# Portable trackless fillet welding carriage

## Who needs it
Small fabrication shops weld long fillets by hand and get uneven seams. They want a carriage that they can order from our catalogue, set on the plate and leave to carry their own MIG/MAG torch along the joint.

## What it must do
- Follow the upright plate without a track, in either direction.
- Travel at 100 to 1100 mm/min and pull at least 100 N.
- Hold itself to a steel plate against a 300 N lift, also when the power fails. One gloved hand lets it go with no more than 50 N.
- Carry a 3 kg torch with its supported cable.
- Adjust the torch by at least 40 mm in height and 40 mm in reach, during the weld, and keep the setting.
- Set the torch anywhere from 40 to 50 degrees, and 5 degrees forward or back along the seam.
- Stop travel and arc before it touches a plate across its path.

## What it must fit
- Torch barrels of 16 to 25 mm.
- Our 24 V DC supply unit; draw no more than 22 W.
- The wire feeder's two-wire trigger circuit, closed by a potential-free contact.

## Size and mass
- No more than 260 mm long and 320 mm high.
- No more than 10 kg, with a torch neck but without leads.
- Clears 4 mm of spatter on the plate.

## Loads it must take
- Carrying: 300 N upward.
- Release control: 150 N.
- Torch cable support: 20 N downward.
- Each contact with the upright plate: 125 N sideways.

## Surroundings
- Arc heat, spatter and grinding dust.
- Torch metal may be live. The carriage must not be.

## Volume
- 300 a year.

# The design

Directions: x is travel, y points to the upright plate (the web), z is up from the floor plate.

## Holding on and letting go

**1. Permanent magnets.** An electromagnet lets go when the supply fails and takes its share of the 22 W. I use two N48SH blocks, 30 x 35 x 15 mm, with opposite poles down under a steel yoke. They stand 6.6 mm over the plate, behind a 0.5 mm stainless window. With an estimated 0.64 T over 2 x 1050 mm², B²A/2μ₀ gives about 340 N. The aluminium case and stainless bottom do not shunt them.

**2. A hinged yoke with a crank.** A straight lift would ask the hand for all 340 N. Instead the yoke hinges at the front. The pull acts 23.5 mm from the hinge and the link 37.5 mm, so the link carries 340 x 23.5/37.5 = 213 N. On a 7 mm crank that is 1.5 N m. With 0.75 N m from a friction brake, the 80 mm lever needs about 28 N. The crank passes top centre 20 degrees before its off stop, so the remaining pull holds it off. The brake slows the lever when the magnets snap down.

## Creeping with a pull

**3. Four driven wheels.** The magnets and up to 85 N of weight press the tyres down with about 425 N. At an estimated friction of 0.6 that grips 255 N. Two driven wheels would have half, and about 64 N when one of them slips on spatter. A chain therefore couples the axles.

**4. Motor, planetary head and worm.** A 24 V, 15 W motor at 4200 rpm drives through 27:1 and 24:1. The 55 mm wheels turn at 6.5 rpm, which is 1120 mm/min. The drive can give 0.034 x 27 x 0.75 x 24 x 0.45 = 7.4 N m. I rate it at 4.5 N m, or 164 N at the tyre. The worm's 4.8 degree lead angle locks itself, so there is no brake.

**5. The motor stands upright.** It is 73 mm long with its gearhead and encoder. The magnet bay leaves 56 mm of the case on one side and 37 mm on the other, so it cannot lie there lengthwise. It stands over the worm, in the control box.

**6. One bearing locates each axle.** The front 6300 is held both ways by its snap ring. The rear 6900 floats, so the tolerances of the clamped stack do not load the balls. Worm and wheel run in grease, in a closed chamber.

## Finding the corner

**7. Two rollers and a slight crab.** With equal arms, cable drag can turn the carriage away from the web. I set the leading arm 10 mm shorter. Over the 182 mm between the arms, that points the carriage 3.1 degrees into the web. The price is that both arms must be reset for the other direction.

**8. Screw slides for the torch.** A plain clamped slide moves when it is loosened, which spoils a running weld. Each slide has two 8 mm rods and an M8 screw, 1.25 mm a turn, which locks itself. With 15 mm of wire out, torch angles from 35 to 55 degrees need lifts that differ by 37 mm. I give both slides 50 mm, of which a stop takes 9 from the reach. Their 68 mm pockets then leave sliders only 18 mm long, so a gib takes up the play.

**9. A split clamp for the tilt.** 1.5 N m on the knob pulls an M6 stud with about 1.25 kN. A hinged shoe raises this to 1.25 x 22.5/9 = 3.1 kN on an 18 mm journal. At 0.125 friction on both sides it holds 7 N m, enough for 3 kg at 0.24 m.

## Keeping the arc out of the carriage

**10. An 11 mm phenolic plate under the torch column.** The column and the deck have separate screws in it, so no screw joins live to earthed metal. A live torch also makes the slides and their metal knobs live. An insulating sleeve must part its barrel from the clamp, which must then open wider for 25 mm barrels.

**11. Metal toward the arc.** A 2 mm brass shield covers the two wheels on the web side and lines the torch notch. Behind it a stainless wall, 10 mm thick and 4 mm at the notch, closes the drive. The tyres are silicone.

**12. Stop means both.** The stop toggle cuts motor bridge and trigger relay together. The controller starts only after it has seen "stop", so a returning supply starts nothing. An inductive switch at each end sees a crossing plate.

## Lifting it

**13. One grip over the deck.** Its axis is at 261 mm, which leaves 52 mm for the hand over the tilt knob at its highest. The upright is 24 x 6 mm S355, welded to its foot.

## Making 300 a year

- Milled: chassis, drive case and slide bodies in 6061; cross carriage, reach stop, hinge seat and clamp block in brass; insulator in phenolic. The worm's two bearing seats are bored in one holding; dowels line up the rear wall's axle seats with the case's.
- Laser-cut, with bends where needed: bottom, guards, shield, box, board and sensor brackets, magnet lever and guide bars. Bends keep one inside radius per sheet.
- Turned: axles and worm shaft in C45, ground on their seats; hubs, sleeves, rollers and bushes.
- Investment-cast: the lobed knobs. There are 1200 a year, and the lobes and hollow back come without milling.
- Moulded on the hubs: the silicone tyres.
- Bought: gearmotor, worm set, bearings, seal, sprockets, chain, magnets, disc springs, switches, sockets, bow handle and fasteners.

## Leads

- The end switches' 3 mm leads lie in open grooves of the case and rise through one bush, in an 11 mm hole, into the box.
- No carriage lead crosses a moving joint. The torch cable hangs outside in a hook.

## Assembly and service

1. Fit the lower worm bearing, crank and magnet unit in the case.
2. Push in the axles from the front and screw on their retainers. Add seal, sprockets and rings from the rear.
3. Grease the chamber, screw the worm into mesh and close the chain. Fit rear wall, rear bearings and lever.
4. Close the bottom, lay the leads and lower the chassis. Add wheels and shield.
5. Fit motor and base, then board, box and panel.
6. Mount column and cross slide, then guide arms and handles.

The torch unit comes off by two M5 screws. The chain is tightened from outside by one screw.

## Check against the brief

| Target | Verdict |
|---|---|
| 260 mm long | Met: 234.5 mm, over lever knob and bow |
| 320 mm high | Met: 273.5 mm over the grip. Swung upright and pulled right out, the cable arm would reach 340 mm or more. A pin in the upright stops it 30 degrees above level: 200 + 130 x 0.5 + 35 = 300 mm over the hook |
| 10 kg | Met: under 8.7 kg with torch neck |
| 4 mm clearance | Met under the body: 5.5 mm. Met by the roller guards: the mounts' slots let them down by only 2.5 mm, to 8 - 2.5 = 5.5 mm, less the screw's play and the tyres' give. Slots 5 mm longer at the top would leave 0.5 mm |
| 100 to 1100 mm/min | To be tested at both ends: 1120 at the motor's rated speed is only 2 % over, and at 100 the motor turns at 375 rpm |
| 100 N pull | Met by the drive: 164 N. Tyre grip to be tested |
| 300 N hold | About 340 N estimated; to be tested |
| 50 N release | About 28 N estimated; to be tested |
| 40 mm lift and reach | Met by the slides: 50 mm in lift and 41 in reach. At 40 degrees the lift leaves only 38 mm above the welding height, at 45 only 28, at 50 only 20. The torch must then be clamped 4, 17 or 27 mm further back: 38 + 4 x 0.64 = 41 mm, 28 + 17 x 0.71 = 40 mm, 20 + 27 x 0.77 = 41 mm |
| 40 to 50 degrees, 5 along the seam | Met: 35 to 55, and 8 each way. The crab takes up to 3.1 x 0.77 = 2.4 off one side: 8 - 2.4 = 5.6 remain. Missed by barrels over 23 mm, which meet the clamp block before the 5 + 2.4 = 7.4 degrees needed to the right. One of 24 mm meets it at 6.5 degrees: 6.5 - 2.4 = 4.1 may remain; one of 25 mm at 5.4: 5.4 - 2.4 = 3.0 may remain |
| 16 to 25 mm barrels | Met by bare barrels: up to 20 on a saddle, from 21 on the jaw. Missed by 25 mm barrels in the sleeve: a bare one leaves only 0.5 mm under the upper jaw |
| 3 kg torch | Tilt lock holds it to 0.24 m by calculation; to be tested |
| 22 W | 4.5 N m x 0.68 rad/s / (0.75 x 0.45) = 9 W at the motor shaft; supply draw to be tested. In a start or a jam the bridge lets through up to 24 V x 1.9 A = 46 W, so its current limit must be lowered to about 0.8 A, or 19 W, which leaves 3 W for the electronics |
| Trigger contact | Met: relay contact |
| 300 N carrying | Met: 300 N x 47 mm gives 170 MPa at the upright's spindle hole; a foot screw's 1.05 kN x 19 mm gives 196 MPa in the foot. Both are S355, which yields at 355 MPa |
| 150 N on the lever | Met: 500 N on the stop 24 mm out, 283 MPa in its hardened dowel, which stands over 1000 MPa |
| 125 N per roller | Met: 125 N x 8.35 mm gives 112 MPa in the mount's 2 mm sheet, against 355 MPa for S355 |
| 20 N on the hook | Wire met: under 90 MPa, with 235 MPa allowed by S235. Fully out and level, the arm's clamp must hold 2.6 N m; to be tested |
| Stop before contact | To be tested: at worst the right switch has 1.2 mm in hand, or 64 ms at full speed |
| Insulation | Missed: a live torch makes slides and knobs live. To be tested with the barrel sleeve, which the thumb screw must not pierce |
| Following the plate either way | To be tested, with the arms reset for each direction |
| Arc heat, spatter and dust | To be tested |

Weak spots, of which I accept the first and the last:
- Only 0.8 mm of case remains between the right front bearing seat and the magnet bay.
- A live neck must not touch the earthed shield. At 55 degrees and turned 10 degrees to the right, it would meet the shield in the last 7 mm of a 50 mm reach, or in the last 11 mm when clamped 17 mm further back. So the clamp stops the running angle at 8 degrees, and a brass block on the rods cuts 9 mm off that end of the reach: 50 - 9 = 41 mm remain. This leaves only about 1 mm of air, too little to rely on, so the point stays open: insulation on the neck or the notch, and the room for it, must be worked out before release. Where the torch would have to stand further in, the guide arms must be set further out. At 55 degrees the torch must not be clamped more than 17 mm back. Thicker necks have to be tried.
- The short sliders depend on well-set gibs.

Open points, which the model below does not show yet:
- Insulation between a live neck and the shield, with the room for it.
- The lower current limit of the motor bridge.
- Barrel sleeve with its wider clamp: no release without them. To be worked out are the sleeve's wall and its sizes for barrels of 16 to 25 mm, a pad under the thumb screw, the height between the jaws, and more room beside the clamp block for thick barrels.

design.py (build123d, millimetres) builds the pieces and their assembly, and ends with product, the parts list, where each made piece names the folder of its shop programs. Its other words: bodies: what moves as one, the first standing still; joins: how the copies of a body hold; joints: a tree, each at 0 in the pose drawn; after: joints that move first; holds_by: the pair that keeps a setting, or hand, or load; stops: copies that meet at the end of a range; loops: pins that close a linkage; couples: gears, screws, belts and cables; rolls: how it runs on the floor; cables: drawn only; order: each copy with the way it comes from, and how far; show: about six seconds of the product at work; along: threaded on before the wire is fixed; in_place: wound, tied or threaded where it sits; yearly: how many are made in a year; spec: the ratings, loads, sizes and flows of such a product; drives: what moves each axis; tools: tool points with their payload. Part 1 of 4:

FILE: design.py
"""Trackless magnetic fillet welding carriage: x is travel, y points to the web, z is up."""

from math import acos, asin, atan2, cos, degrees, hypot, pi, radians, sin, sqrt, tan
from typing import NamedTuple

from build123d import *


PX, NX, PY, NY, PZ, NZ = (1, 0, 0), (-1, 0, 0), (0, 1, 0), (0, -1, 0), (0, 0, 1), (0, 0, -1)
BOTH = (-1, 1)
ON_FLOOR = (Align.CENTER, Align.CENTER, Align.MIN)
PITCH = {3: 0.5, 4: 0.7, 5: 0.8, 6: 1, 8: 1.25, 10: 1.5}
DRILL_POINT = 0.3  # height of a 118 degree point, in diameters
TIGHT = 0.02  # a dowel's seat is reamed so much under its size


class Holes(NamedTuple):
    """A pattern of holes. kind: drill, ream, bore, tap, flat (a counterbore) or sink (90 degrees)."""

    kind: str
    d: float
    depth: float
    along: tuple
    at: list
    through: bool = False
    lead: float = 0  # chamfer at the mouth
    fine: float = 0  # pitch, if not coarse
    ramp: float = 45  # the chamfer's angle to the axis

    @property
    def pitch(self):
        return self.fine or PITCH[self.d]

    @property
    def pilot(self):
        """Diameter and full depth of the drilled hole."""
        if self.kind == "tap":
            return round(self.d - self.pitch + 0.01, 1), self.depth + 2.5 * self.pitch
        if self.kind == "ream":
            return round(self.d - 0.2, 1), self.depth + 0.8
        return self.d, self.depth


def polar(r, angle):
    return r * cos(radians(angle)), r * sin(radians(angle))


def stepped(z, *steps, edge=0.5):
    """The outline (r, z) of a shaft that starts at z; each step is (diameter, end). Outer corners are chamfered."""
    radii, points = [0, *(d / 2 for d, _ in steps), 0], []
    for k, (d, end) in enumerate(steps):
        r = d / 2
        a, b = (min(edge, r - other, (end - z) / 3) if r - other > 0.2 else 0 for other in (radii[k], radii[k + 2]))
        points += [(r - a, z), (r, z + a), (r, end - b), (r - b, end)]
        z = end
    return list(dict.fromkeys((round(r, 4), round(z, 4)) for r, z in points))


def coved(outline, r, radius):
    """A stepped outline with a radius in the inside corners where a length of radius r meets a shoulder."""
    points = outline[:1]
    for before, (u, z), after in zip(outline, outline[1:], outline[2:]):
        if u == r < after[0]:
            points += [(r, z - radius), (r + radius, z, -radius)]
        elif u == r < before[0]:
            points += [(r + radius, z), (r, z + radius, -radius)]
        else:
            points.append((u, z))
    return points + outline[-1:]


def crown(r, z, rise):
    """The end of an outline: a spherical cap from (r, z) to the axis."""
    return [(r, z), (0, z + rise, (r * r + rise * rise) / (2 * rise))]


def half_section(outline):
    """The face between an outline (r, z) and the z axis. A third number is the radius of an arc to that point, negative if it is hollow."""
    points = [(0, outline[0][1]), *outline, (0, outline[-1][1]), (0, outline[0][1])]
    with BuildSketch(Plane.XZ) as sketch:
        with BuildLine():
            for a, b in zip(points, points[1:]):
                if len(b) == 3:
                    RadiusArc(a[:2], b[:2], -b[2])
                elif a[:2] != b:
                    Line(a[:2], b)
        make_face()
    return sketch.sketch


def cut_holes(patterns):
    """Cuts a table of hole patterns from the part that is being built."""
    for h in patterns.values():
        r = h.d / 2
        if h.kind == "sink":
            outline = [(r, 0), (0, r)]
        else:
            outline = [(r + h.lead, 0), (r, round(h.lead / tan(radians(h.ramp)), 4)), (r, h.depth)]
            if not h.through and h.kind not in ("flat", "bore"):
                d, deep = h.pilot
                outline += [(d / 2, h.depth), (d / 2, deep), (0, deep + DRILL_POINT * d)]
        tool = Solid.revolve(half_section(outline).face(), 360, Axis.Z)
        with Locations(*[Plane(point, z_dir=h.along) for point in h.at]):
            add(tool, mode=Mode.SUBTRACT)


def folded(corners, thickness, radius, plane):
    """The section of a bent strip whose middle line has these corners."""
    with BuildSketch(plane) as sketch:
        with BuildLine():
            FilletPolyline(corners, radius=radius + thickness / 2)
        trace(line_width=thickness)
    return sketch.sketch


def wrapped(discs):
    """The outline that a band takes round discs (x, y, r), listed counter-clockwise."""
    runs = []
    for (x, y, r), (u, v, s) in zip(discs, discs[1:] + discs[:1]):
        way = Vector(u - x, v - y)
        out = way.normalized().rotate(Axis.Z, -degrees(acos((r - s) / way.length)))
        runs.append((Vector(x, y) + out * r, Vector(u, v) + out * s))
    with BuildSketch() as sketch:
        with BuildLine():
            for (a, b), (c, _) in zip(runs, runs[1:] + runs[:1]):
                Line(a, b)
                TangentArc(b, c, tangent=b - a)
        make_face()
    return sketch.sketch


def between(x, y, radius=0):
    """Draws a rectangle that spans these ranges."""
    with BuildSketch() as sketch:
        with Locations((sum(x) / 2, sum(y) / 2)):
            Rectangle(x[1] - x[0], y[1] - y[0])
        if radius:
            fillet(sketch.vertices(), radius)
    return sketch.sketch


def toward(point, way, x=None):
    """Places a piece at a point with its z axis along way."""
    return Plane(point, x_dir=x, z_dir=way).location


def seats(h, proud=0):
    """The places of the screws of a pattern, whose heads bear so far out of the holes' mouths."""
    return [toward(Vector(point) - Vector(h.along) * proud, -Vector(h.along)) for point in h.at]


# ---------------------------------------------------------------- main sizes

WHEEL_D = 55
AXLE_Z = WHEEL_D / 2
AXLE_X = 48.8
CHAIN_PITCH, CHAIN_LINKS, SPROCKET_TEETH, CHAIN_Y, CHAIN_PLATE_R = 6.35, 44, 13, 27.5, 2.9  # ANSI 25
SPROCKET_R = CHAIN_PITCH / 2 / sin(pi / SPROCKET_TEETH)
DECK_L, DECK_W, DECK_Z, DECK_T = 170, 125, 61, 5
END_X, UNDER_DECK, WING_Z = DECK_L / 2, DECK_Z - DECK_T, 21
CLEARANCE, SKIN_T, BOTTOM_T = 5.5, 0.5, 2.5
CASE_X, CASE_Y, CASE_Z = (-END_X, END_X - DECK_T), (-40, 33), CLEARANCE + BOTTOM_T  # the drive case between the wheels
WALL_T = 10  # its rear wall
WALL_Y, BAY_R = CASE_Y[1] + WALL_T, 5.2
MAGNET_BAY, MAGNET_BAY_Y, BAY_ROOF = (-29.3, 43), (-31, 25), (-14, 47)  # the roof: up to y, from z; behind it the bay reaches the deck
CHAIN_BAY_X, CHAIN_ROOM = 68.5, (18.5, 48.5)  # from y, up to z
LINK_ROOM, WEB_ROOM = (-33, 2.5), (-38, 1.7, 33, 3.2)  # from x, from y; the crank's web also: floor, corner radius
NOTCH_X, NOTCH_Y, NOTCH_R = 27.5, 37, 2.5

# The worm pair runs in a chamber with a solid floor, which two sealed bearings and a lip seal shut.
# It is filled for life with 15 ml of synthetic worm-gear grease, NLGI 00, before the worm goes in.
MODULE, WORM_D, WHEEL_TEETH, GEAR_W, BACKLASH = 1.25, 15, 24, 9, 0.12
WORM_LEAD, GEAR_D = pi * MODULE, WHEEL_TEETH * MODULE
WORM_CENTRES = (WORM_D + GEAR_D) / 2
WORM_X, WORM_Y, CHAMBER_Y = -AXLE_X - WORM_CENTRES, -5.5, 0
LOWER_BEARING, UPPER_BEARING, WORM_SEATS, CHAMBER_FLOOR = (19, 6), (22, 7), (10.5, 41.5), 2  # 698 and 608: outside, width; their heights
# The 6300 locates its axle both ways, by its snap ring under a retainer; the 6900 floats in its seat. All bearings have C3 play.
FRONT_BEARING, REAR_BEARING, SNAP_RING = (35, 11), (22, 6), (39.7, 1.1)
SEAT_GRIP, SEAT_PLAY = 0.01, 0.01  # K7, and H7 for the floating bearing
RETAINER_SCREWS = [(s * 24, 0) for s in BOTH]  # from the axle
SLEEVE_D, SLEEVE_PILOT, SEAL_OUTSIDE, SEAL_Y, AXLE_WAY = 22.5, 19, 22, 8.5, 20

MAGNET_X, HINGE_Y, HINGE_Z = 5, -25, 26.6  # magnet release
CRANK_Y, CRANK_Z, THROW, LINK_L = 12.5, 45, 7, 12  # top centre comes well before the stop
CRANK_BUSH = (10, 7.5, 15, 1)  # outside, length, flange and its thickness
LEVER_L, LEVER_RADII, LEVER_RISE = 80, (7.5, 5), 7  # at both stops the lever's root stands so many degrees over level
LEVER_ELBOW, LEVER_TIP_RISE = 38, 26  # beyond the elbow it rises over the left roller mount
LEVER_SWING = 180 - 2 * LEVER_RISE
STOP_D, STOP_L, STOP_SEAT, STOP_REACH = 6, 24, 10, (24, 34)  # the stops meet the lever's own flank, so far out
FLANK = LEVER_RISE + degrees(asin((LEVER_RADII[0] - LEVER_RADII[1]) / LEVER_ELBOW))
STOPS = [Vector(reach, -LEVER_RADII[0] - STOP_D / 2).rotate(Axis.Z, FLANK) for reach in STOP_REACH]
STOP_SEATS = [Holes("ream", STOP_D - TIGHT, STOP_SEAT, PX, [(-END_X, CRANK_Y - s * p.X, CRANK_Z + p.Y)], lead=0.3) for s, p in zip(BOTH, STOPS)]
# The tensioner presses a new chain's upper run 9 down; 7.5 more take up 3.8 of length, or 1.4 % of wear.
TENSIONER_D, CHAIN_DIP, TENSIONER_TRAVEL = 13, 9, 7.5
TENSIONER_Z = AXLE_Z + SPROCKET_R - CHAIN_DIP + CHAIN_PLATE_R + TENSIONER_D / 2
TENSIONER_SLOT = [(0, TENSIONER_Z + 0.5), (0, TENSIONER_Z - TENSIONER_TRAVEL)]
TONGUE_WAY = (6, 2)  # a groove along the slot keeps the tensioner's stud from turning: width, depth
TONGUE_WAY_ENDS = [(x, z - s * TONGUE_WAY[0] / 2) for s, (x, z) in zip(BOTH, TENSIONER_SLOT)]
# The end switches face outward, behind the box and under the bow's front corner, and see a plate before anything touches it.
SENSOR, SENSOR_X, SENSOR_Y, SENSOR_Z, SENSOR_PITCH = (32, 15, 8), 113, -4, 32, 20
# That corner leads when the carriage crabs. It meets a plate with the switch 1.5 to 2 off, at 0 to 20 of stagger; 3.2 are assured.
BOW_SENSOR, BOW_SENSOR_AT, BOW_SENSOR_SET = (10, 10, 20), (116, -37, 34.7), 1.5  # the middle of its face; its travel each way
SENSOR_HEEL_Y, SENSOR_LEAD_Z = BOW_SENSOR_AT[1] + BOW_SENSOR[0] / 2, 37.5  # bracket and lead cross over the guide bar
SENSOR_FOOT_SCREWS = [(SENSOR_HEEL_Y + 10, z) for z in (26, 34)]

BOX_X, BOX_W, BOX_T, BOX_FRONT, BOX_BACK, KNEE_H, BOX_H, PANEL_LEAN = -65, 54, 2, -58.5, 16.5, 33.5, 106.5, 30
BASE_SCREWS = [(-72, -33.5), (-52, -33.5), (-44.5, 3.5)]
BOX_FOOT_SCREWS = [(BOX_X + s * 11.5, 26) for s in BOTH]
CABLE_HOLE, CABLE_HOLE_D = (-47.5, -15.5), 11  # passes the sensors' plugs
GROOVE_W, GROOVE_DEEP, GROOVE_Y, GROOVE_FRONT = 5, 6, -30.5, -35.5  # the sensors' leads are laid in open grooves
GROOVES = [[(CASE_X[0], GROOVE_Y), (-79, GROOVE_Y), (-68, -22), CABLE_HOLE],
           [(CASE_X[1], GROOVE_FRONT), (-30, GROOVE_FRONT), (-39, -31), CABLE_HOLE]]
END_GROOVES = [[(y, z), (y, DECK_Z)] for y, z in ((GROOVE_Y, CLEARANCE), (GROOVE_FRONT, SENSOR_LEAD_Z))]
LEAD_SLOT = [(GROOVE_FRONT, WING_Z - GROOVE_W), (GROOVE_FRONT, 43)]  # the chassis's right wall comes down over the lead
FOOT_X, FOOT_Y, FOOT_W, FOOT_L, FOOT_T, FOOT_PITCH = -28.5, -14.5, 17, 66, 6, 53
COLUMN_X, COLUMN_Y, INSULATOR_T = 77, 32.5, 11
INSULATOR_SCREWS = [(80.5, -11.5), (70.5, 56)]  # a key reaches the second when the cross slide is wound back
ARM_X, ARM_Z, ARM_BOLT_Y, ARM_DOWEL_Y = 91, 27.5, 22, 52
BOW_Z, BOW_PITCH = 48.5, 94  # a standard bow handle
GUARD_SCREWS = [(s * 18, -48.5) for s in BOTH]
BOTTOM_SCREWS = [(x, -35.5) for x in (-73, MAGNET_X, 70)] + [(x, 12) for x in (-77, 74)]
WALL_FOOT_SCREWS = [(s * 33, CASE_Y[1] + WALL_T / 2) for s in BOTH]
WALL_SCREWS, WALL_DOWELS = ([(x, z) for x in (-77, 74) for z in heights] for heights in ((14, 49), (22,)))
SHIELD_SCREWS = [(-14, 52.3), (14, 52.3), (0, 17)]
SEAT_SCREWS = [(MAGNET_X + s * 7, 15) for s in BOTH]
CASE_SCREWS = [(62, -15), (-62, 26), (62, 26)]
FOOT_SCREWS = [(FOOT_X, FOOT_Y + s * FOOT_PITCH / 2) for s in BOTH]
LUG_R, LUG_Z, LUG_BLEND, LUG_ROOM = 6, 43.5, 8.2, (12, 26)  # under the front insulator screw
PAD_X, PAD_Y, PAD_Z = 65.5, 51.3, 52.5  # under the rear one

# ---------------------------------------------------------------- chassis

CHASSIS_HOLES = {
    "worm sleeve": Holes("drill", SLEEVE_D + 0.5, DECK_T, NZ, [(WORM_X, WORM_Y, DECK_Z)], True),
    "M4 through the deck": Holes("drill", 4.5, DECK_T, NZ, [(x, y, DECK_Z) for x, y in BASE_SCREWS + CASE_SCREWS], True),
    "countersinks": Holes("sink", 9.4, 0, NZ, [(x, y, DECK_Z) for x, y in CASE_SCREWS]),
    "rear insulator screw": Holes("tap", 5, DECK_Z - PAD_Z, NZ, [(*INSULATOR_SCREWS[1], DECK_Z)], True),
    "cable way": Holes("drill", CABLE_HOLE_D, DECK_T, NZ, [(*CABLE_HOLE, DECK_Z)], True, 0.5),
    "guard and box screws": Holes("tap", 3, DECK_T, NZ, [(x, y, DECK_Z) for x, y in GUARD_SCREWS + BOX_FOOT_SCREWS], True),
    "foot screws": Holes("tap", 5, DECK_T, NZ, [(x, y, DECK_Z) for x, y in FOOT_SCREWS], True),
    "front insulator screw": Holes("tap", 5, 12.5, NZ, [(*INSULATOR_SCREWS[0], DECK_Z)]),
    "bow screws": Holes("tap", 5, DECK_T, NX, [(END_X, s * BOW_PITCH / 2, BOW_Z) for s in BOTH], True),
    "sensor bracket screws": Holes("tap", 3, DECK_T, NX, [(END_X, y, z) for y, z in SENSOR_FOOT_SCREWS], True),
    "arm bolt": Holes("drill", 6.6, DECK_T, NX, [(END_X, ARM_BOLT_Y, ARM_Z)], True),
    "right arm dowel": Holes("ream", 6 - TIGHT, DECK_T, NX, [(END_X, ARM_DOWEL_Y, ARM_Z)], True, 0.3),
    "left arm dowel": Holes("ream", 6 - TIGHT, DECK_T, PX, [(-END_X, ARM_DOWEL_Y, ARM_Z)], True, 0.3),
}


def make_chassis(holes=CHASSIS_HOLES):
    """The deck with its end walls."""
    with BuildPart() as chassis:
        with Locations((0, 0, WING_Z)):
            Box(DECK_L, DECK_W, DECK_Z - WING_Z, align=ON_FLOOR)
        with BuildSketch() as channel:  # the left wall is open for the drive case
            Rectangle(DECK_L - 2 * DECK_T, 2 * DECK_W)
            add(between((-DECK_L, 0), (CASE_Y[0] - 0.2, WALL_Y + 0.2)))
        extrude(amount=LUG_Z, mode=Mode.SUBTRACT)
        with BuildSketch() as round_the_lug:
            add(channel.sketch)
            with Locations(INSULATOR_SCREWS[0]):
                Circle(LUG_R, mode=Mode.SUBTRACT)
            fillet(round_the_lug.vertices().sort_by_distance((*INSULATOR_SCREWS[0], 0))[:2], LUG_BLEND)
        extrude(amount=PAD_Z, mode=Mode.SUBTRACT)
        with BuildSketch() as round_the_pad:
            add(round_the_lug.sketch)
            add(between((PAD_X, END_X), (PAD_Y, DECK_W)), mode=Mode.SUBTRACT)
            fillet(round_the_pad.vertices().sort_by_distance((END_X, PAD_Y, 0))[0], LUG_BLEND)
        extrude(amount=UNDER_DECK, mode=Mode.SUBTRACT)
        with BuildSketch(Plane.YZ.offset(END_X)):
            SlotArc(Edge.make_line(*LEAD_SLOT), GROOVE_W)
        extrude(amount=-DECK_T, mode=Mode.SUBTRACT)
        with BuildSketch():  # the notch for the torch
            with Locations((0, NOTCH_Y)):
                RectangleRounded(2 * NOTCH_X, DECK_W, NOTCH_R, align=(Align.CENTER, Align.MIN))
        extrude(amount=DECK_Z, mode=Mode.SUBTRACT)
        cut_holes(holes)
    return chassis.part


WEB_T, FRONT_SEAT = UNDER_DECK - CHAIN_ROOM[1], 8.2
UPPER_MOUTH, LOWER_MOUTH = WORM_SEATS[1] + UPPER_BEARING[1], WORM_SEATS[0] + LOWER_BEARING[1] + 0.5
CASE_HOLES = {
    "bottom plate screws": Holes("tap", 3, 7, PZ, [(x, y, CASE_Z) for x, y in BOTTOM_SCREWS], lead=0.4),
    "sleeve seat": Holes("bore", SLEEVE_D, UNDER_DECK - UPPER_MOUTH, NZ, [(WORM_X, WORM_Y, UNDER_DECK)], lead=0.5),
    "upper worm seat": Holes("bore", UPPER_BEARING[0] - SEAT_GRIP, UPPER_BEARING[1], NZ, [(WORM_X, WORM_Y, UPPER_MOUTH)]),
    "room for the worm": Holes("drill", LOWER_BEARING[0] + 0.5, WORM_SEATS[1] - LOWER_MOUTH, NZ, [(WORM_X, WORM_Y, WORM_SEATS[1])]),
    "lower worm seat": Holes("bore", LOWER_BEARING[0] - SEAT_GRIP, LOWER_MOUTH - WORM_SEATS[0], NZ, [(WORM_X, WORM_Y, LOWER_MOUTH)]),
    "room under the worm": Holes("flat", 16, UNDER_DECK - CASE_Z - CHAMBER_FLOOR, NZ, [(WORM_X, WORM_Y, UNDER_DECK)]),
    "base screws": Holes("tap", 4, 7, NZ, [(x, y, UNDER_DECK) for x, y in BASE_SCREWS[:2]]),
    "M4 in the solid": Holes("tap", 4, 10.5, NZ, [(x, y, UNDER_DECK) for x, y in BASE_SCREWS[2:] + CASE_SCREWS[:1]]),
    "M4 in the web": Holes("tap", 4, WEB_T, NZ, [(x, y, UNDER_DECK) for x, y in CASE_SCREWS[1:]], True),
    "room for the bush": Holes("flat", CABLE_HOLE_D + 2, GROOVE_DEEP, NZ, [(*CABLE_HOLE, UNDER_DECK)]),
    "room for a foot screw": Holes("flat", CABLE_HOLE_D + 2, 1.5, NZ, [(*FOOT_SCREWS[0], UNDER_DECK)]),
    "gear chamber": Holes("bore", FRONT_BEARING[0] - SEAT_GRIP, CHAMBER_Y - CASE_Y[0], PY, [(-AXLE_X, CASE_Y[0], AXLE_Z)], lead=0.5),
    "right bearing seat": Holes("bore", FRONT_BEARING[0] - SEAT_GRIP, FRONT_SEAT, PY, [(AXLE_X, CASE_Y[0], AXLE_Z)], lead=0.5),
    "axle ways": Holes("drill", AXLE_WAY, CHAIN_ROOM[0] - CASE_Y[0], PY, [(s * AXLE_X, CASE_Y[0], AXLE_Z) for s in BOTH], True),
    "retainer screws": Holes("tap", 3, 6, PY, [(s * AXLE_X + x, CASE_Y[0], AXLE_Z + z) for s in BOTH for x, z in RETAINER_SCREWS]),
    "seal seat": Holes("bore", SEAL_OUTSIDE, CHAIN_ROOM[0] - SEAL_Y, NY, [(-AXLE_X, CHAIN_ROOM[0], AXLE_Z)], lead=0.6, ramp=30),  # DIN 3760, H8
    "hinge seat screws": Holes("drill", 4.5, MAGNET_BAY_Y[0] - CASE_Y[0], PY, [(x, CASE_Y[0], z) for x, z in SEAT_SCREWS], True),
    "wall screws": Holes("tap", 4, 8, NY, [(x, CASE_Y[1], z) for x, z in WALL_SCREWS]),
    "wall dowels": Holes("ream", 4 - TIGHT, 5, NY, [(x, CASE_Y[1], z) for x, z in WALL_DOWELS], lead=0.3),
    "crank bushes": Holes("ream", CRANK_BUSH[0] - TIGHT, END_X + WEB_ROOM[0], PX, [(-END_X, CRANK_Y, CRANK_Z)], True, 0.4),
    "lever's off stop": STOP_SEATS[1],
    **{side + " arm bolt": Holes("tap", 6, abs(end) - CHAIN_BAY_X, inward, [(end, ARM_BOLT_Y, ARM_Z)], True) for side, end, inward in zip(("left", "right"), CASE_X, (PX, NX))},
}


def magnet_bay(front):
    """The room of the magnet, from y = front, with a bulge for its link."""
    with BuildSketch() as bay:
        add(between(MAGNET_BAY, (front, MAGNET_BAY_Y[1]), BAY_R))
        add(between((LINK_ROOM[0], 0), (LINK_ROOM[1], MAGNET_BAY_Y[1]), BAY_R))
    return bay.sketch


def chain_room():
    return Plane.XZ.offset(-CHAIN_ROOM[0]) * between((-CHAIN_BAY_X, CHAIN_BAY_X), (-BAY_R, CHAIN_ROOM[1]), BAY_R)


def make_drive_case(holes=CASE_HOLES):
    """Aluminium, which neither shunts the magnet nor gathers grit. It is open to the rear for sprockets and chain."""
    with BuildPart() as case:
        extrude(Pos(0, 0, CASE_Z) * between(CASE_X, CASE_Y), UNDER_DECK - CASE_Z)
        with BuildSketch(Plane.XY.offset(LUG_Z - 0.5)):  # room for the chassis's lug
            with Locations((CASE_X[1], INSULATOR_SCREWS[0][1])):
                RectangleRounded(*LUG_ROOM, BAY_R)
        extrude(amount=DECK_Z, mode=Mode.SUBTRACT)
        extrude(chain_room(), DECK_W, dir=PY, mode=Mode.SUBTRACT)
        extrude(magnet_bay(MAGNET_BAY_Y[0]), BAY_ROOF[1], mode=Mode.SUBTRACT)
        extrude(magnet_bay(BAY_ROOF[0]), UNDER_DECK, mode=Mode.SUBTRACT)
        extrude(Pos(0, 0, WEB_ROOM[2]) * between((WEB_ROOM[0], 0), (WEB_ROOM[1], MAGNET_BAY_Y[1]), WEB_ROOM[3]), DECK_Z, mode=Mode.SUBTRACT)
        with BuildSketch(Plane.XY.offset(UNDER_DECK)):  # the leads' grooves, along the top and down each end
            for way_ in GROOVES:
                for a, b in zip(way_, way_[1:]):
                    SlotArc(Edge.make_line(a, b), GROOVE_W)
        extrude(amount=-GROOVE_DEEP, mode=Mode.SUBTRACT)
        for x, ends in zip(CASE_X, END_GROOVES):
            with BuildSketch(Plane.YZ.offset(x)):
                SlotArc(Edge.make_line(*ends), GROOVE_W)
            extrude(amount=GROOVE_DEEP, both=True, mode=Mode.SUBTRACT)
        cut_holes(holes)
    return case.part


WALL_SINK = 4.5
WALL_HOLES = {
    "bearing seats": Holes("bore", REAR_BEARING[0] + SEAT_PLAY, WALL_T, NY, [(s * AXLE_X, WALL_Y, AXLE_Z) for s in BOTH], True, 0.5),
    "screws": Holes("drill", 4.5, WALL_T, NY, [(x, WALL_Y, z) for x, z in WALL_SCREWS], True),
    "counterbores": Holes("flat", 8, WALL_SINK, NY, [(x, WALL_Y, z) for x, z in WALL_SCREWS]),
    "dowels": Holes("ream", 4.03, WALL_T, NY, [(x, WALL_Y, z) for x, z in WALL_DOWELS], True),
    "shield screws": Holes("tap", 3, NOTCH_Y - CASE_Y[1], NY, [(x, NOTCH_Y, z) for x, z in SHIELD_SCREWS], True),
    "bottom plate screws": Holes("tap", 3, 7, PZ, [(x, y, CASE_Z) for x, y in WALL_FOOT_SCREWS], lead=0.4),
    "lever's on stop": STOP_SEATS[0],
}


def shield_seat():
    with BuildSketch(Plane.XZ.offset(-NOTCH_Y)) as seat:
        with Locations((0, DECK_Z / 2)):
            Trapezoid(2 * NOTCH_X, DECK_Z, 90 - SHIELD_TAPER, rotation=180)
    return seat.sketch


def make_rear_wall(holes=WALL_HOLES):
    """Faces the arc. Stainless like the bottom plate: it keeps the heat from the magnets."""
    with BuildPart() as wall:
        extrude(Pos(0, 0, CASE_Z) * between(CASE_X, (CASE_Y[1], WALL_Y)), UNDER_DECK - CASE_Z)
        extrude(shield_seat(), WALL_T, dir=PY, mode=Mode.SUBTRACT)
        with BuildSketch(Plane.XZ.offset(-CASE_Y[1])):
            SlotArc(Edge.make_line(*TENSIONER_SLOT), 4.5)
        extrude(amount=-WALL_T, mode=Mode.SUBTRACT)
        with BuildSketch(Plane.XZ.offset(-CASE_Y[1])):
            SlotArc(Edge.make_line(*TONGUE_WAY_ENDS), TONGUE_WAY[0])
        extrude(amount=-TONGUE_WAY[1], mode=Mode.SUBTRACT)
        cut_holes(holes)
    return wall.part


MAGNET_WINDOW, WINDOW_Y = (69, 39, 2), -1.5
EAR_X, EAR_H = SENSOR_X - SENSOR[2], SENSOR_Z + SENSOR[1] / 2 - CLEARANCE
SENSOR_SCREWS = [(SENSOR_Y + s * SENSOR_PITCH / 2, SENSOR_Z) for s in BOTH]
BOTTOM_HOLES = {
    "screws": Holes("drill", 4, BOTTOM_T, PZ, [(x, y, 0) for x, y in BOTTOM_SCREWS + WALL_FOOT_SCREWS], True),
    "countersinks": Holes("sink", 6.8, 0, PZ, [(x, y, 0) for x, y in BOTTOM_SCREWS + WALL_FOOT_SCREWS]),
}


def make_bottom_plate(holes=BOTTOM_HOLES):
    """Its ear carries the left end switch."""
    t, x = BOTTOM_T, EAR_X - BOTTOM_T / 2
    with BuildPart() as plate:
        extrude(between(CASE_X, (CASE_Y[0], WALL_Y), 2), t)
        extrude(folded([(-x, EAR_H), (-x, t / 2), (CASE_X[0], t / 2)], t, t, Plane.XZ.offset(-SENSOR_Y)), SENSOR[0] / 2, both=True)
        with BuildSketch():
            with Locations((MAGNET_X, WINDOW_Y)):
                RectangleRounded(*MAGNET_WINDOW)
        extrude(amount=t, mode=Mode.SUBTRACT)
        with Locations(*[Plane((0, y, z - CLEARANCE), z_dir=PX) for y, z in SENSOR_SCREWS]):
            Hole(3.4 / 2, SENSOR_X)
        cut_holes(holes)
    return plate.part


SENSOR_BRACKET_T, BRIDGE_LEG, BRIDGE_LOW, BRIDGE_TOP = 2, 4.5, 35.5, 44  # the bend, over the guide bar: its legs and heights
PLATE_FROM, PLATE_TO, PLATE_LOW, PLATE_TOP, SENSOR_FOOT_W = 10, 29, 30, 39.5, 15.5  # where the switch lies on the web, and the foot
SENSOR_WEB = [(PLATE_FROM, BRIDGE_LOW), (PLATE_FROM, PLATE_LOW), (PLATE_TO, PLATE_LOW), (PLATE_TO, PLATE_TOP), (23, PLATE_TOP), (16, BRIDGE_TOP)]
SENSOR_FOOT = [(BRIDGE_LEG, WING_Z), (SENSOR_FOOT_W, WING_Z), (SENSOR_FOOT_W, 36), (7.5, BRIDGE_TOP)]
BOW_SENSOR_HOLES = Holes("tap", 3, 6, NX, [(BOW_SENSOR[0] / 2, 0, -z) for z in (15, 8)])
SENSOR_SLOT = [(BOW_SENSOR_AT[0] - END_X + z + s * BOW_SENSOR_SET, BOW_SENSOR_AT[2]) for s, (_, _, z) in zip(BOTH, BOW_SENSOR_HOLES.at)]
SENSOR_BRACKET_HOLES = {
    "screws": Holes("drill", 3.4, SENSOR_BRACKET_T, NX, [(SENSOR_BRACKET_T, y - SENSOR_HEEL_Y, z) for y, z in SENSOR_FOOT_SCREWS], True),
    "countersinks": Holes("sink", 6.8, 0, NX, [(SENSOR_BRACKET_T, y - SENSOR_HEEL_Y, z) for y, z in SENSOR_FOOT_SCREWS]),
}


def bracket_leg(corners):
    """A leg of the sensor bracket, from the end of its bend."""
    return [(BRIDGE_LEG, BRIDGE_LOW), *corners, (BRIDGE_LEG, BRIDGE_TOP)]


def make_sensor_bracket(holes=SENSOR_BRACKET_HOLES):
    """Its foot lies behind the guide bar, and its web beside the bow's front leg, out of the hand's way. Origin: on the floor under its heel."""
    t = SENSOR_BRACKET_T
    with BuildPart() as bracket:
        extrude(folded([(t / 2, BRIDGE_LEG), (t / 2, t / 2), (BRIDGE_LEG, t / 2)], t, t, Plane.XY.offset(BRIDGE_LOW)), BRIDGE_TOP - BRIDGE_LOW, dir=PZ)
        with BuildSketch(Plane.XZ):
            Polygon(*bracket_leg(SENSOR_WEB), align=None)
            SlotArc(Edge.make_line(*SENSOR_SLOT), 3.4, mode=Mode.SUBTRACT)
        extrude(amount=t, dir=PY)
        with BuildSketch(Plane.YZ):
            Polygon(*bracket_leg(SENSOR_FOOT), align=None)
        extrude(amount=t, dir=PX)
        cut_holes(holes)
    return bracket.part


def make_magnet_window():
    """A thin skin, laser-welded flush into the bottom plate's opening, that lets the magnet come close to the work."""
    with BuildPart() as skin:
        with BuildSketch():
            RectangleRounded(*MAGNET_WINDOW)
        extrude(amount=SKIN_T)
    return skin.part


FENCE_T, FENCE_L, FENCE_H, FENCE_FOOT, FENCE_Y = 1.5, 66, 10, 10, 21.4


def make_chain_guard():
    """A fence on the bottom plate, between the chain's lower run and the magnets. Origin: its heel."""
    t = FENCE_T
    with BuildPart() as fence:
        extrude(folded([(t / 2, FENCE_H), (t / 2, t / 2), (FENCE_FOOT, t / 2)], t, t, Plane.YZ), FENCE_L / 2, both=True)
    return fence.part


GUARD_T, GUARD_Y, GUARD_W, GUARD_H, GUARD_R, GUARD_FLANGE, GUARD_RELIEF = 2, -DECK_W / 2, 28, 37, 8, (49, 20.5), 2


def make_wheel_guard():
    """Hangs between the front wheels. Origin: its front top edge."""
    t = GUARD_T
    with BuildPart() as guard:
        extrude(folded([(t / 2, -GUARD_H), (t / 2, -t / 2), (GUARD_FLANGE[1], -t / 2)], t, t, Plane.YZ), GUARD_W / 2, both=True)
        fillet(guard.edges().filter_by(Axis.Y).group_by(Axis.Z)[0], GUARD_R)
        with BuildSketch():
            Rectangle(*GUARD_FLANGE, align=(Align.CENTER, Align.MIN))
            Rectangle(GUARD_W + 2 * GUARD_RELIEF, 6 * t, mode=Mode.SUBTRACT)
        extrude(amount=-t)
        with Locations([(x, y - GUARD_Y) for x, y in GUARD_SCREWS]):
            Hole(3.4 / 2, 2 * t)
    return guard.part


SHIELD_T, SHIELD_H, SHIELD_X, SHIELD_TAPER, SHIELD_DEPTH = 2, 52, 25.5, 11.5, DECK_W / 2 - NOTCH_Y
NUT_ROOM, TENSIONER_ROOM = 16, 21  # the wheel nuts turn in holes of the wings


def make_spatter_shield():
    """Covers the wheels on the web side and lines the deck's notch, tapering past the tyres. Origin: top of the notch's floor."""
    t = SHIELD_T
    down = Vector(-sin(radians(SHIELD_TAPER)), 0, -cos(radians(SHIELD_TAPER)))
    across = Plane((SHIELD_X, 0, 0), x_dir=down.cross(Vector(PY)), z_dir=-down)
    with BuildPart() as shield:
        section = folded([(-40, t / 2), (0, t / 2), (0, SHIELD_DEPTH + t / 2), (80, SHIELD_DEPTH + t / 2)], t, t, across)
        extrude(section, 2 * SHIELD_H, both=True)
        Box(END_X, DECK_W, SHIELD_H, align=(Align.MIN, Align.MIN, Align.MAX), mode=Mode.INTERSECT)
        mirror(about=Plane.YZ)
        with Locations(*[Plane((x, 0, z - DECK_Z), z_dir=PY) for x, z in SHIELD_SCREWS]):
            Hole(3.4 / 2, 2 * t)
        with BuildSketch(Plane.XZ):
            SlotArc(Edge.make_line(*[(x, z - DECK_Z) for x, z in TENSIONER_SLOT]), TENSIONER_ROOM)
            with Locations([(s * AXLE_X, AXLE_Z - DECK_Z) for s in BOTH]):
                Circle(NUT_ROOM / 2)
        extrude(amount=-DECK_W, mode=Mode.SUBTRACT)
    return shield.part


# ---------------------------------------------------------------- wheels

HUB_Y, HUB_L, AXLE_END, LOCK_WASHER_T = 43.1, 8, 60, 2.5
# The rear wheel nut clamps bearing, ring, sprocket, sleeve and worm wheel (or spacer) against the axle's shoulder.
GEAR_HUB_D, GEAR_HUB_L, TOOTH_W, SPROCKET_HUB = 20, 9, 2.8, (19, 12.5)
GEAR_FROM, GEAR_TO = WORM_Y - GEAR_W / 2 - GEAR_HUB_L, WORM_Y + GEAR_W / 2
SPROCKET_FROM, SPROCKET_TO = CHAIN_Y - SPROCKET_HUB[1], CHAIN_Y + TOOTH_W / 2
FRONT_SHOULDER, REAR_SHOULDER = FRONT_BEARING[1] - HUB_Y, HUB_Y - REAR_BEARING[1]
WHEEL_SEAT, BEARING_SEAT, GEAR_SEAT, AXLE_D = 9.98, 10.005, 11.98, 15
SEAT_END, THREAD_END = HUB_Y + HUB_L - 0.3, HUB_Y + HUB_L + 1.7
AXLE = stepped(-AXLE_END, (6, -THREAD_END), (4.6, -SEAT_END), (WHEEL_SEAT, 0.3 - HUB_Y), (BEARING_SEAT, FRONT_SHOULDER), (AXLE_D, GEAR_FROM),
               (GEAR_SEAT, SPROCKET_TO - 0.3), (BEARING_SEAT, HUB_Y - 0.3), (WHEEL_SEAT, SEAT_END), (4.6, THREAD_END), (6, AXLE_END), edge=0.4)
# DIN 6885: middle, length, width, floor from the axis
GEAR_KEYS, WHEEL_KEYS = [(y, 12, 4, 3.5) for y in ((GEAR_FROM + GEAR_TO) / 2, SPROCKET_FROM + 6.3)], [(s * (HUB_Y + 3.6), 6, 3, 3.2) for s in BOTH]
KEYSEATS, GEAR_KEYWAY = GEAR_KEYS + WHEEL_KEYS, (4, 7.8)


def make_axle():
    with BuildPart() as axle:
        revolve(half_section(AXLE), Axis.Z)
        for middle, length, width, floor in KEYSEATS:
            with BuildSketch(Plane.YZ.offset(floor)):
                with Locations((0, middle)):
                    SlotOverall(length, width, rotation=90)
            extrude(amount=width, mode=Mode.SUBTRACT)
    return axle.part


def tube(bore, d, length):
    """The outline and the reamed bore of a distance piece."""
    return stepped(0, (d, length)), Holes("ream", bore, length, NZ, [(0, 0, length)], True, 0.3)


def bored(outline, bore):
    with BuildPart() as piece:
        revolve(half_section(outline), Axis.Z)
        cut_holes({"bore": bore})
    return piece.part


SEAL_D, SEAL_W, SEAL_RAMP, SEAL_SLEEVE_L = 16, 4, (14, 2.2), SPROCKET_FROM - GEAR_TO  # the lip climbs from 14 at 24 degrees, to DIN 3760
SEAL_SLEEVE = ([*stepped(0, (SEAL_D, SEAL_SLEEVE_L))[:2], (SEAL_D / 2, SEAL_SLEEVE_L - SEAL_RAMP[1]), (SEAL_RAMP[0] / 2, SEAL_SLEEVE_L)],
               Holes("ream", 12, SEAL_SLEEVE_L, PZ, [(0, 0, 0)], True, 0.3))
AXLE_SPACER = tube(12, SEAL_D, SPROCKET_FROM - GEAR_FROM)
AXLE_RING = tube(10.03, SEAL_D, REAR_SHOULDER - SPROCKET_TO)


def make_seal_sleeve():
    """The lip that shuts the gear chamber runs on it."""
    return bored(*SEAL_SLEEVE)


def make_axle_spacer():
    return bored(*AXLE_SPACER)


def make_axle_ring():
    return bored(*AXLE_RING)


RETAINER_T, RETAINER_R, RETAINER_EAR, RETAINER_RECESS = 3, 22, 4.5, (SNAP_RING[0] + 0.6, SNAP_RING[1] + 0.05)
RETAINER_HOLES = {
    "screws": Holes("drill", 3.4, RETAINER_T, NZ, [(x, y, RETAINER_T) for x, y in RETAINER_SCREWS], True),
    "countersinks": Holes("sink", 6.8, 0, NZ, [(x, y, RETAINER_T) for x, y in RETAINER_SCREWS]),
}


def make_bearing_retainer(holes=RETAINER_HOLES, recess=RETAINER_RECESS):
    """Shuts the front bearing's snap ring in against the case."""
    with BuildPart() as retainer:
        with BuildSketch():
            add(wrapped([disc for place in RETAINER_SCREWS for disc in ((*place, RETAINER_EAR), (0, 0, RETAINER_R))]))
            Circle(FRONT_BEARING[0] / 2 + 0.25, mode=Mode.SUBTRACT)
        extrude(amount=RETAINER_T)
        if recess:
            Cylinder(recess[0] / 2, recess[1], align=ON_FLOOR, mode=Mode.SUBTRACT)
        cut_holes(holes)
    return retainer.part


RIM_D, RIM_FROM, RIM_TO, TYRE_W, TYRE_R, RIM_GROOVE = 46, 2, 15.5, 13, 1.5, (6, 11, 44)
HUB = stepped(0, (16, RIM_FROM), (RIM_D, RIM_GROOVE[0]), (RIM_GROOVE[2], RIM_GROOVE[1]), (RIM_D, RIM_TO), edge=0)
DISH = [(7.5, HUB_L), (21.5, RIM_TO)]
HUB_HOLES = {"axle seat": Holes("ream", 10, HUB_L, PZ, [(0, 0, 0)], True, 0.3)}
HUB_KEYWAY = (3, 6.4)


def keyway(width, reach, length):
    with Locations((reach / 2, 0, 0)):
        Box(reach, width, 2 * length, mode=Mode.SUBTRACT)


def make_wheel_hub():
    with BuildPart() as hub:
        revolve(half_section(HUB), Axis.Z)
        revolve(half_section(DISH), Axis.Z, mode=Mode.SUBTRACT)
        cut_holes(HUB_HOLES)
        keyway(*HUB_KEYWAY, HUB_L)
    return hub.part


def make_tyre():
    r, top = WHEEL_D / 2, RIM_FROM + TYRE_W
    with BuildPart() as tyre:
        revolve(half_section([(r - TYRE_R, RIM_FROM), (r, RIM_FROM + TYRE_R, TYRE_R), (r, top - TYRE_R), (r - TYRE_R, top, TYRE_R)]), Axis.Z)
        revolve(half_section(HUB), Axis.Z, mode=Mode.SUBTRACT)
    return tyre.part


TANG_Z, TANG_L, TANG_T, WORM_JOURNAL, WORM_PIN_Z = 49, 4.5, 3.9, 8.009, 38.5  # m5
WORM_FOOT = 7.99  # g5: it slides into the lower bearing, which lies in a blind seat
WORM_SHAFT = stepped(WORM_SEATS[0] + 0.3, (WORM_FOOT, WORM_SEATS[0] + LOWER_BEARING[1]), (WORM_JOURNAL, TANG_Z + TANG_L))
WORM_SHAFT_HOLES = {"cross pin": Holes("ream", 3 - TIGHT, WORM_JOURNAL, NY, [(0, WORM_JOURNAL / 2, WORM_PIN_Z)], True)}


def make_worm_shaft(holes=WORM_SHAFT_HOLES):
    """Origin: on the floor."""
    with BuildPart() as shaft:
        revolve(half_section(WORM_SHAFT), Axis.Z)
        with Locations([(s * (TANG_T / 2 + 5), 0, TANG_Z) for s in BOTH]):
            Box(10, 10, TANG_L, align=ON_FLOOR, mode=Mode.SUBTRACT)
        cut_holes(holes)
    return shaft.part


MOTOR_SEAT_H, PILOT_D, PILOT_H, MOTOR_PCD, MOTOR_SHAFT_L, MOTOR_FLAT = 6, 22, 2, 28, 13, 2.5
SLEEVE_FROM = UPPER_MOUTH - DECK_Z
SLEEVE = stepped(SLEEVE_FROM, (SLEEVE_D - 0.05, -0.15), (SLEEVE_PILOT - 0.05, MOTOR_SEAT_H - PILOT_H - 0.4), edge=0.4)
SLEEVE_HOLES = {"bore": Holes("drill", 16, SLEEVE[-1][1] - SLEEVE_FROM, NZ, [(0, 0, SLEEVE[-1][1])], True)}


def make_bearing_sleeve():
    """Holds the worm's upper bearing down under the box base, and centres the motor over it."""
    return bored(SLEEVE, SLEEVE_HOLES["bore"])


DOG_D, DOG_L, DOG_SLOT, DOG_SCREW_Z, DOG_Z = 12, 15, (4.1, 4.5), 10, TANG_Z + 0.3
DOG = stepped(0, (DOG_D, DOG_L))
DOG_HOLES = {
    "motor shaft": Holes("ream", 6, DOG_L, NZ, [(0, 0, DOG_L)], True, 0.3),
    "set screw": Holes("tap", 4, 4.5, NX, [(DOG_D / 2, 0, DOG_SCREW_Z)], True),
}


def make_drive_dog():
    with BuildPart() as dog:
        revolve(half_section(DOG), Axis.Z)
        cut_holes(DOG_HOLES)
        Box(DOG_SLOT[0], 2 * DOG_D, 2 * DOG_SLOT[1], mode=Mode.SUBTRACT)
    return dog.part


TENSIONER_L, STUD_D, STUD_L, STUD_HEAD, TONGUE_AF, TONGUE_L = 9.2, 9.4, 9.6, 1.2, TONGUE_WAY[0] - 0.2, TONGUE_WAY[1] - 0.3
TENSIONER = tube(9.53, TENSIONER_D, TENSIONER_L)
TENSIONER_STUD = stepped(-TONGUE_L, (STUD_D, STUD_L), (11.5, STUD_L + STUD_HEAD), edge=0.2)
TENSIONER_STUD_HOLES = {"screw": Holes("tap", 4, TONGUE_L + STUD_L + STUD_HEAD, PZ, [(0, 0, -TONGUE_L)], True)}


def make_chain_tensioner():
    """A roller on the chain's upper run."""
    return bored(*TENSIONER)


def make_tensioner_stud(holes=TENSIONER_STUD_HOLES):
    """The nut of its screw. Two flats run in the rear wall's groove, so that it is eased, set and tightened from outside."""
    with BuildPart() as stud:
        revolve(half_section(TENSIONER_STUD), Axis.Z)
        with Locations([(s * (TONGUE_AF / 2 + 5), 0, -TONGUE_L) for s in BOTH]):
            Box(10, 10, TONGUE_L, align=ON_FLOOR, mode=Mode.SUBTRACT)
        cut_holes(holes)
    return stud.part


# ---------------------------------------------------------------- magnet and its release

# 6.6 over the work, the two poles pull 345 N; lifted, about a fifth of that. Yoke and back iron together carry their 1 mWb.
MAGNET, MAGNET_PITCH, BACK_IRON_T = (30, 35, 15), 36, 8
YOKE_W, YOKE_T, YOKE_NOSE, YOKE_NOTCH, MAGNET_FROM = MAGNET_PITCH + MAGNET[0], 10, 4, 28.3, 6
MAGNET_SEAT, MAGNET_PLAY, YOKE_LIP, YOKE_RIB_L = 2, 0.1, 2.5, 28
SEAT_W, SEAT_REAR, SEAT_TOP, SEAT_DROP = 28, 4, 4.5, 18
YOKE_PIN = (CRANK_Y - HINGE_Y, CRANK_Z - THROW - LINK_L - HINGE_Z)
YOKE_HOLES = {
    "hinge pin": Holes("ream", 5 - TIGHT, YOKE_W, PX, [(-YOKE_W / 2, 0, 0)], True),
    "link pin": Holes("drill", 4 - TIGHT, 7.8, PX, [(-YOKE_W / 2, *YOKE_PIN)]),  # reamed down to the point
}


def yoke_outline():
    with BuildSketch() as outline:
        add(between((-YOKE_W / 2, YOKE_W / 2), (-YOKE_NOSE, MAGNET_FROM + MAGNET[1] + YOKE_LIP)))
        fillet(outline.vertices().group_by(Axis.Y)[0], YOKE_NOSE)
        Rectangle(YOKE_NOTCH, 2 * MAGNET_FROM, mode=Mode.SUBTRACT)
    return outline.sketch


def make_magnet_yoke(holes=YOKE_HOLES):
    """Each magnet slides in from the side between two lips, up to the middle rib. Origin: on the hinge."""
    with BuildPart() as yoke:
        extrude(Pos(0, 0, YOKE_T / 2) * yoke_outline(), -YOKE_T - MAGNET_SEAT)
        with BuildSketch(Plane.XY.offset(-YOKE_T / 2)):
            add(between((-YOKE_W, YOKE_W), (MAGNET_FROM - MAGNET_PLAY, MAGNET_FROM + MAGNET[1] + MAGNET_PLAY)))
            Rectangle(MAGNET_PITCH - MAGNET[0], 2 * (MAGNET_FROM + YOKE_RIB_L), mode=Mode.SUBTRACT)
        extrude(amount=-MAGNET_SEAT, mode=Mode.SUBTRACT)
        cut_holes(holes)
    return yoke.part


def make_back_iron():
    with BuildPart() as plate:
        with BuildSketch():
            RectangleRounded(YOKE_W - 4, MAGNET[1], 1, align=(Align.CENTER, Align.MIN))
        extrude(amount=BACK_IRON_T)
    return plate.part

SEAT_FACE = MAGNET_BAY_Y[0] - HINGE_Y
SEAT_HOLES = {
    "hinge pin": Holes("ream", 5.03, SEAT_W, PX, [(-SEAT_W / 2, 0, 0)], True, 0.3),
    "screws": Holes("tap", 4, SEAT_REAR - SEAT_FACE, PY, [(x - MAGNET_X, SEAT_FACE, z - HINGE_Z) for x, z in SEAT_SCREWS], True),
}


def make_hinge_seat(holes=SEAT_HOLES):
    with BuildPart() as seat:
        with Locations((0, SEAT_FACE, -SEAT_DROP)):
            Box(SEAT_W, SEAT_REAR - SEAT_FACE, SEAT_DROP + SEAT_TOP, align=(Align.CENTER, Align.MIN, Align.MIN))
        cut_holes(holes)
    return seat.part


CRANK_T, CRANK_HUB_R, EYE_R, LEVER_GAP, LEVER_T, LEVER_AF, LINK_T = 5.5, 5.5, 4, 10, 4, 6, 3
CRANK_X = WEB_ROOM[0] + CRANK_BUSH[3] + CRANK_T
CRANK_OUT = END_X + CRANK_X  # along the crank: the case's end face
LEVER_AT = CRANK_OUT + LEVER_GAP
CRANK_L, CRANK_D, CRANK_FLATS = LEVER_AT + LEVER_T, 7.95, 9.5
CRANK_HOLES = {
    "crank pin": Holes("ream", 4 - TIGHT, CRANK_T, PZ, [(THROW, 0, 0)], True, 0.3),
    "lever screw": Holes("tap", 4, 8, NZ, [(0, 0, CRANK_L)]),
}
CRANK_SHANK = stepped(0, (CRANK_D, CRANK_L))


def make_release_crank(holes=CRANK_HOLES):
    with BuildPart() as crank:
        revolve(half_section(CRANK_SHANK), Axis.Z)
        extrude(wrapped([(0, 0, CRANK_HUB_R), (THROW, 0, EYE_R)]), CRANK_T)
        with Locations([(s * (LEVER_AF / 2 + 5), 0, CRANK_L - CRANK_FLATS) for s in BOTH]):
            Box(10, 10, CRANK_FLATS, align=ON_FLOOR, mode=Mode.SUBTRACT)
        cut_holes(holes)
    return crank.part


LINK_W = 7  # its upper eye passes under the tip of the upright's rear screw
LINK_HOLES = {"pins": Holes("ream", 4.03, LINK_T, NZ, [(x, 0, LINK_T) for x in (0, LINK_L)], True)}


def make_release_link(holes=LINK_HOLES):
    with BuildPart() as link:
        with BuildSketch():
            SlotCenterPoint((LINK_L / 2, 0), (0, 0), LINK_W)
        extrude(amount=LINK_T)
        cut_holes(holes)
    return link.part


# Three disc springs press the keyed washer on the phenolic spacer with 330 N. Its 0.75 N m of friction, 9 N at the knob,
# hold the lever off, and take up the 1.7 J with which the magnets would slam it on.
BRAKE_D, BRAKE_T, DISC_SPRINGS, DISC_FREE, DISC_FITTED = 19, 2, 3, 1.05, 0.8
LEVER_SPACER_L = LEVER_GAP - BRAKE_T - DISC_SPRINGS * DISC_FITTED
LEVER_SPACER = stepped(0, (BRAKE_D, LEVER_SPACER_L), edge=0.3)
LEVER_SPACER_HOLES = {
    "bore": Holes("drill", 8.2, LEVER_SPACER_L, PZ, [(0, 0, 0)], True),
    "room for the bush": Holes("flat", CRANK_BUSH[2] + 0.5, CRANK_BUSH[3] + 0.5, PZ, [(0, 0, 0)]),
}


def make_lever_spacer():
    """The lining of the lever's friction brake."""
    with BuildPart() as spacer:
        revolve(half_section(LEVER_SPACER), Axis.Z)
        cut_holes(LEVER_SPACER_HOLES)
    return spacer.part


def crank_flats():
    """The hole of a piece that turns with the crank."""
    with BuildSketch() as hole:
        Circle(CRANK_D / 2 + 0.1)
        Rectangle(LEVER_AF + 0.15, 10, mode=Mode.INTERSECT)
    return hole.sketch


def make_brake_washer():
    with BuildPart() as washer:
        with BuildSketch():
            Circle(BRAKE_D / 2)
            add(crank_flats(), mode=Mode.SUBTRACT)
        extrude(amount=BRAKE_T)
    return washer.part


LEVER_TIP, HANDLE_D, HANDLE_L, HANDLE_FLOOR = polar(LEVER_L, 270 - LEVER_TIP_RISE), 18, 18, 12.3
LEVER_HOLES = {"knob screw": Holes("tap", 5, LEVER_T, NZ, [(*LEVER_TIP, LEVER_T)], True)}


def make_magnet_lever(holes=LEVER_HOLES):
    elbow = (*polar(LEVER_ELBOW, 270 - LEVER_RISE), LEVER_RADII[1])
    with BuildPart() as lever:
        with BuildSketch():
            add(wrapped([(0, 0, LEVER_RADII[0]), elbow]))
            add(wrapped([elbow, (*LEVER_TIP, 6.5)]))
            add(crank_flats(), mode=Mode.SUBTRACT)
        extrude(amount=LEVER_T)
        cut_holes(holes)
    return lever.part


LEVER_KNOB = stepped(0, (HANDLE_D, HANDLE_L), edge=1.5)
LEVER_KNOB_HOLES = {
    "screw": Holes("drill", 5.5, HANDLE_L, NZ, [(0, 0, HANDLE_L)], True),
    "counterbore": Holes("flat", 10, HANDLE_L - HANDLE_FLOOR, NZ, [(0, 0, HANDLE_L)]),
}


def make_lever_knob():
    with BuildPart() as knob:
        revolve(half_section(LEVER_KNOB), Axis.Z)
        cut_holes(LEVER_KNOB_HOLES)
    return knob.part


# ---------------------------------------------------------------- control box; origin on the deck's middle line (y = 0), under the middle of the box's width

WRAP_W = BOX_W - 2 * BOX_T
BOX_LIP = 10  # of the wrap, where the back is welded on
SLOPE_L = (BOX_H - KNEE_H) / cos(radians(PANEL_LEAN))
BOX_CORNERS = [(BOX_FRONT, 0), (BOX_FRONT, KNEE_H), (BOX_FRONT + SLOPE_L * sin(radians(PANEL_LEAN)), BOX_H), (BOX_BACK, BOX_H), (BOX_BACK, 0)]
SLOPE = Location((0, BOX_FRONT, KNEE_H), (90 - PANEL_LEAN, 0, 0))
PANEL_T, PANEL_W, PANEL_L, PANEL_WINDOW = 1.2, 53, 83, (43, 62)
PANEL_SCREWS = [(a * 22, SLOPE_L / 2 + b * 37) for a in BOTH for b in BOTH]
TOGGLES, POT_AT, LAMP_AT = [(-14, 65), (14, 65), (12.5, 25.5)], (0, 46), (-14, 25.5)
TICKS, TICK_RADII, POT_SWING = 15, (11, 13.5), 300
SOCKETS = [(s * 12.5, 18) for s in BOTH]  # GX12
BOX_SCREW_X, BOX_SCREW_Z = 21.5, 4.5
BOX_FOOT, BOX_RELIEF, BOX_PLAY = (32, 15.5), (2, 5), 0.8  # the box is drawn against its base's front, and has play at the sides and behind
WRAP_HOLES = {
    "panel screws": Holes("tap", 3, BOX_T, tuple(-Plane(SLOPE).z_dir), [tuple((SLOPE * Pos(p)).position) for p in PANEL_SCREWS], True),
}


def box_outline():
    with BuildSketch(Plane.YZ) as outline:
        with BuildLine():
            FilletPolyline(BOX_CORNERS, radius=2 * BOX_T)
            Line(BOX_CORNERS[-1], BOX_CORNERS[0])
        make_face()
    return outline.sketch


def make_box_wrap():
    with BuildPart() as wrap:
        extrude(box_outline(), WRAP_W / 2, both=True)
        offset(amount=-BOX_T, openings=[*wrap.faces().filter_by(Axis.X), wrap.faces().sort_by(Axis.Z)[0]])
        with Locations(SLOPE * Pos(0, SLOPE_L / 2)):
            Box(*PANEL_WINDOW, 4 * BOX_T, mode=Mode.SUBTRACT)
        with Locations(*[Plane((x, BOX_FRONT, z), z_dir=NY) for x, z in SOCKETS]):
            Hole(12.2 / 2, 2 * BOX_T)
        with Locations(*[Plane((s * BOX_SCREW_X, BOX_FRONT, BOX_SCREW_Z), z_dir=NY) for s in BOTH]):
            Hole(3.4 / 2, 2 * BOX_T)
        with Locations((0, BOX_BACK, 0)):
            Box(BOX_W, 4 * BOX_T, BOX_H - BOX_LIP, align=ON_FLOOR, mode=Mode.SUBTRACT)
        cut_holes(WRAP_HOLES)
    return wrap.part


def make_box_back():
    """Its slotted foot is screwed down on the deck wherever it comes to lie."""
    t = BOX_T
    with BuildPart() as plate:
        with BuildSketch():
            Rectangle(WRAP_W, BOX_H - BOX_LIP, align=(Align.CENTER, Align.MIN))
            Rectangle(BOX_FOOT[0] + 2 * BOX_RELIEF[0], 2 * BOX_RELIEF[1], mode=Mode.SUBTRACT)
        extrude(amount=t)
        extrude(folded([(BOX_RELIEF[1], t / 2), (t / 2, t / 2), (t / 2, -BOX_FOOT[1])], t, t, Plane.YZ), BOX_FOOT[0] / 2, both=True)
        fillet(plate.edges().filter_by(Axis.Y).group_by(Axis.Z)[0], t)
        with BuildSketch(Plane.XZ):
            with Locations([(x - BOX_X, BOX_BACK - y) for x, y in BOX_FOOT_SCREWS]):
                SlotCenterToCenter(2 * BOX_PLAY, 3.4, rotation=90)
        extrude(amount=-t, mode=Mode.SUBTRACT)
    return plate.part


def make_box_side():
    with BuildPart() as plate:
        extrude(box_outline(), BOX_T / 2, both=True)
    return plate.part


def tick_angles():
    return [90 + POT_SWING / 2 - k * POT_SWING / (TICKS - 1) for k in range(TICKS)]


def make_panel(ticks=True):
    with BuildPart() as panel:
        with BuildSketch():
            with Locations((0, SLOPE_L / 2)):
                RectangleRounded(PANEL_W, PANEL_L, 1.5)
            for places, d in ((PANEL_SCREWS, 3.4), (TOGGLES, 6.2), ([POT_AT], 7.2), ([LAMP_AT], 5.2)):
                with Locations(places):
                    Circle(d / 2, mode=Mode.SUBTRACT)
        extrude(amount=PANEL_T)
        if ticks:
            with Locations(*[Pos(*POT_AT, PANEL_T) * Rot(Z=a) * Pos(sum(TICK_RADII) / 2, 0) for a in tick_angles()]):
                Box(TICK_RADII[1] - TICK_RADII[0], 0.2, 0.6, mode=Mode.SUBTRACT)
    return panel.part


BASE_W, BASE_T, BASE_STEP_Y, BASE_LEAD = WRAP_W - BOX_PLAY, 8, -24, 0.8
BASE_FRONT, BASE_BACK = BOX_FRONT + BOX_T, BOX_BACK - BOX_T - BOX_PLAY
MOTOR_SCREWS = [polar(MOTOR_PCD / 2, 45 + 90 * k) for k in range(4)]
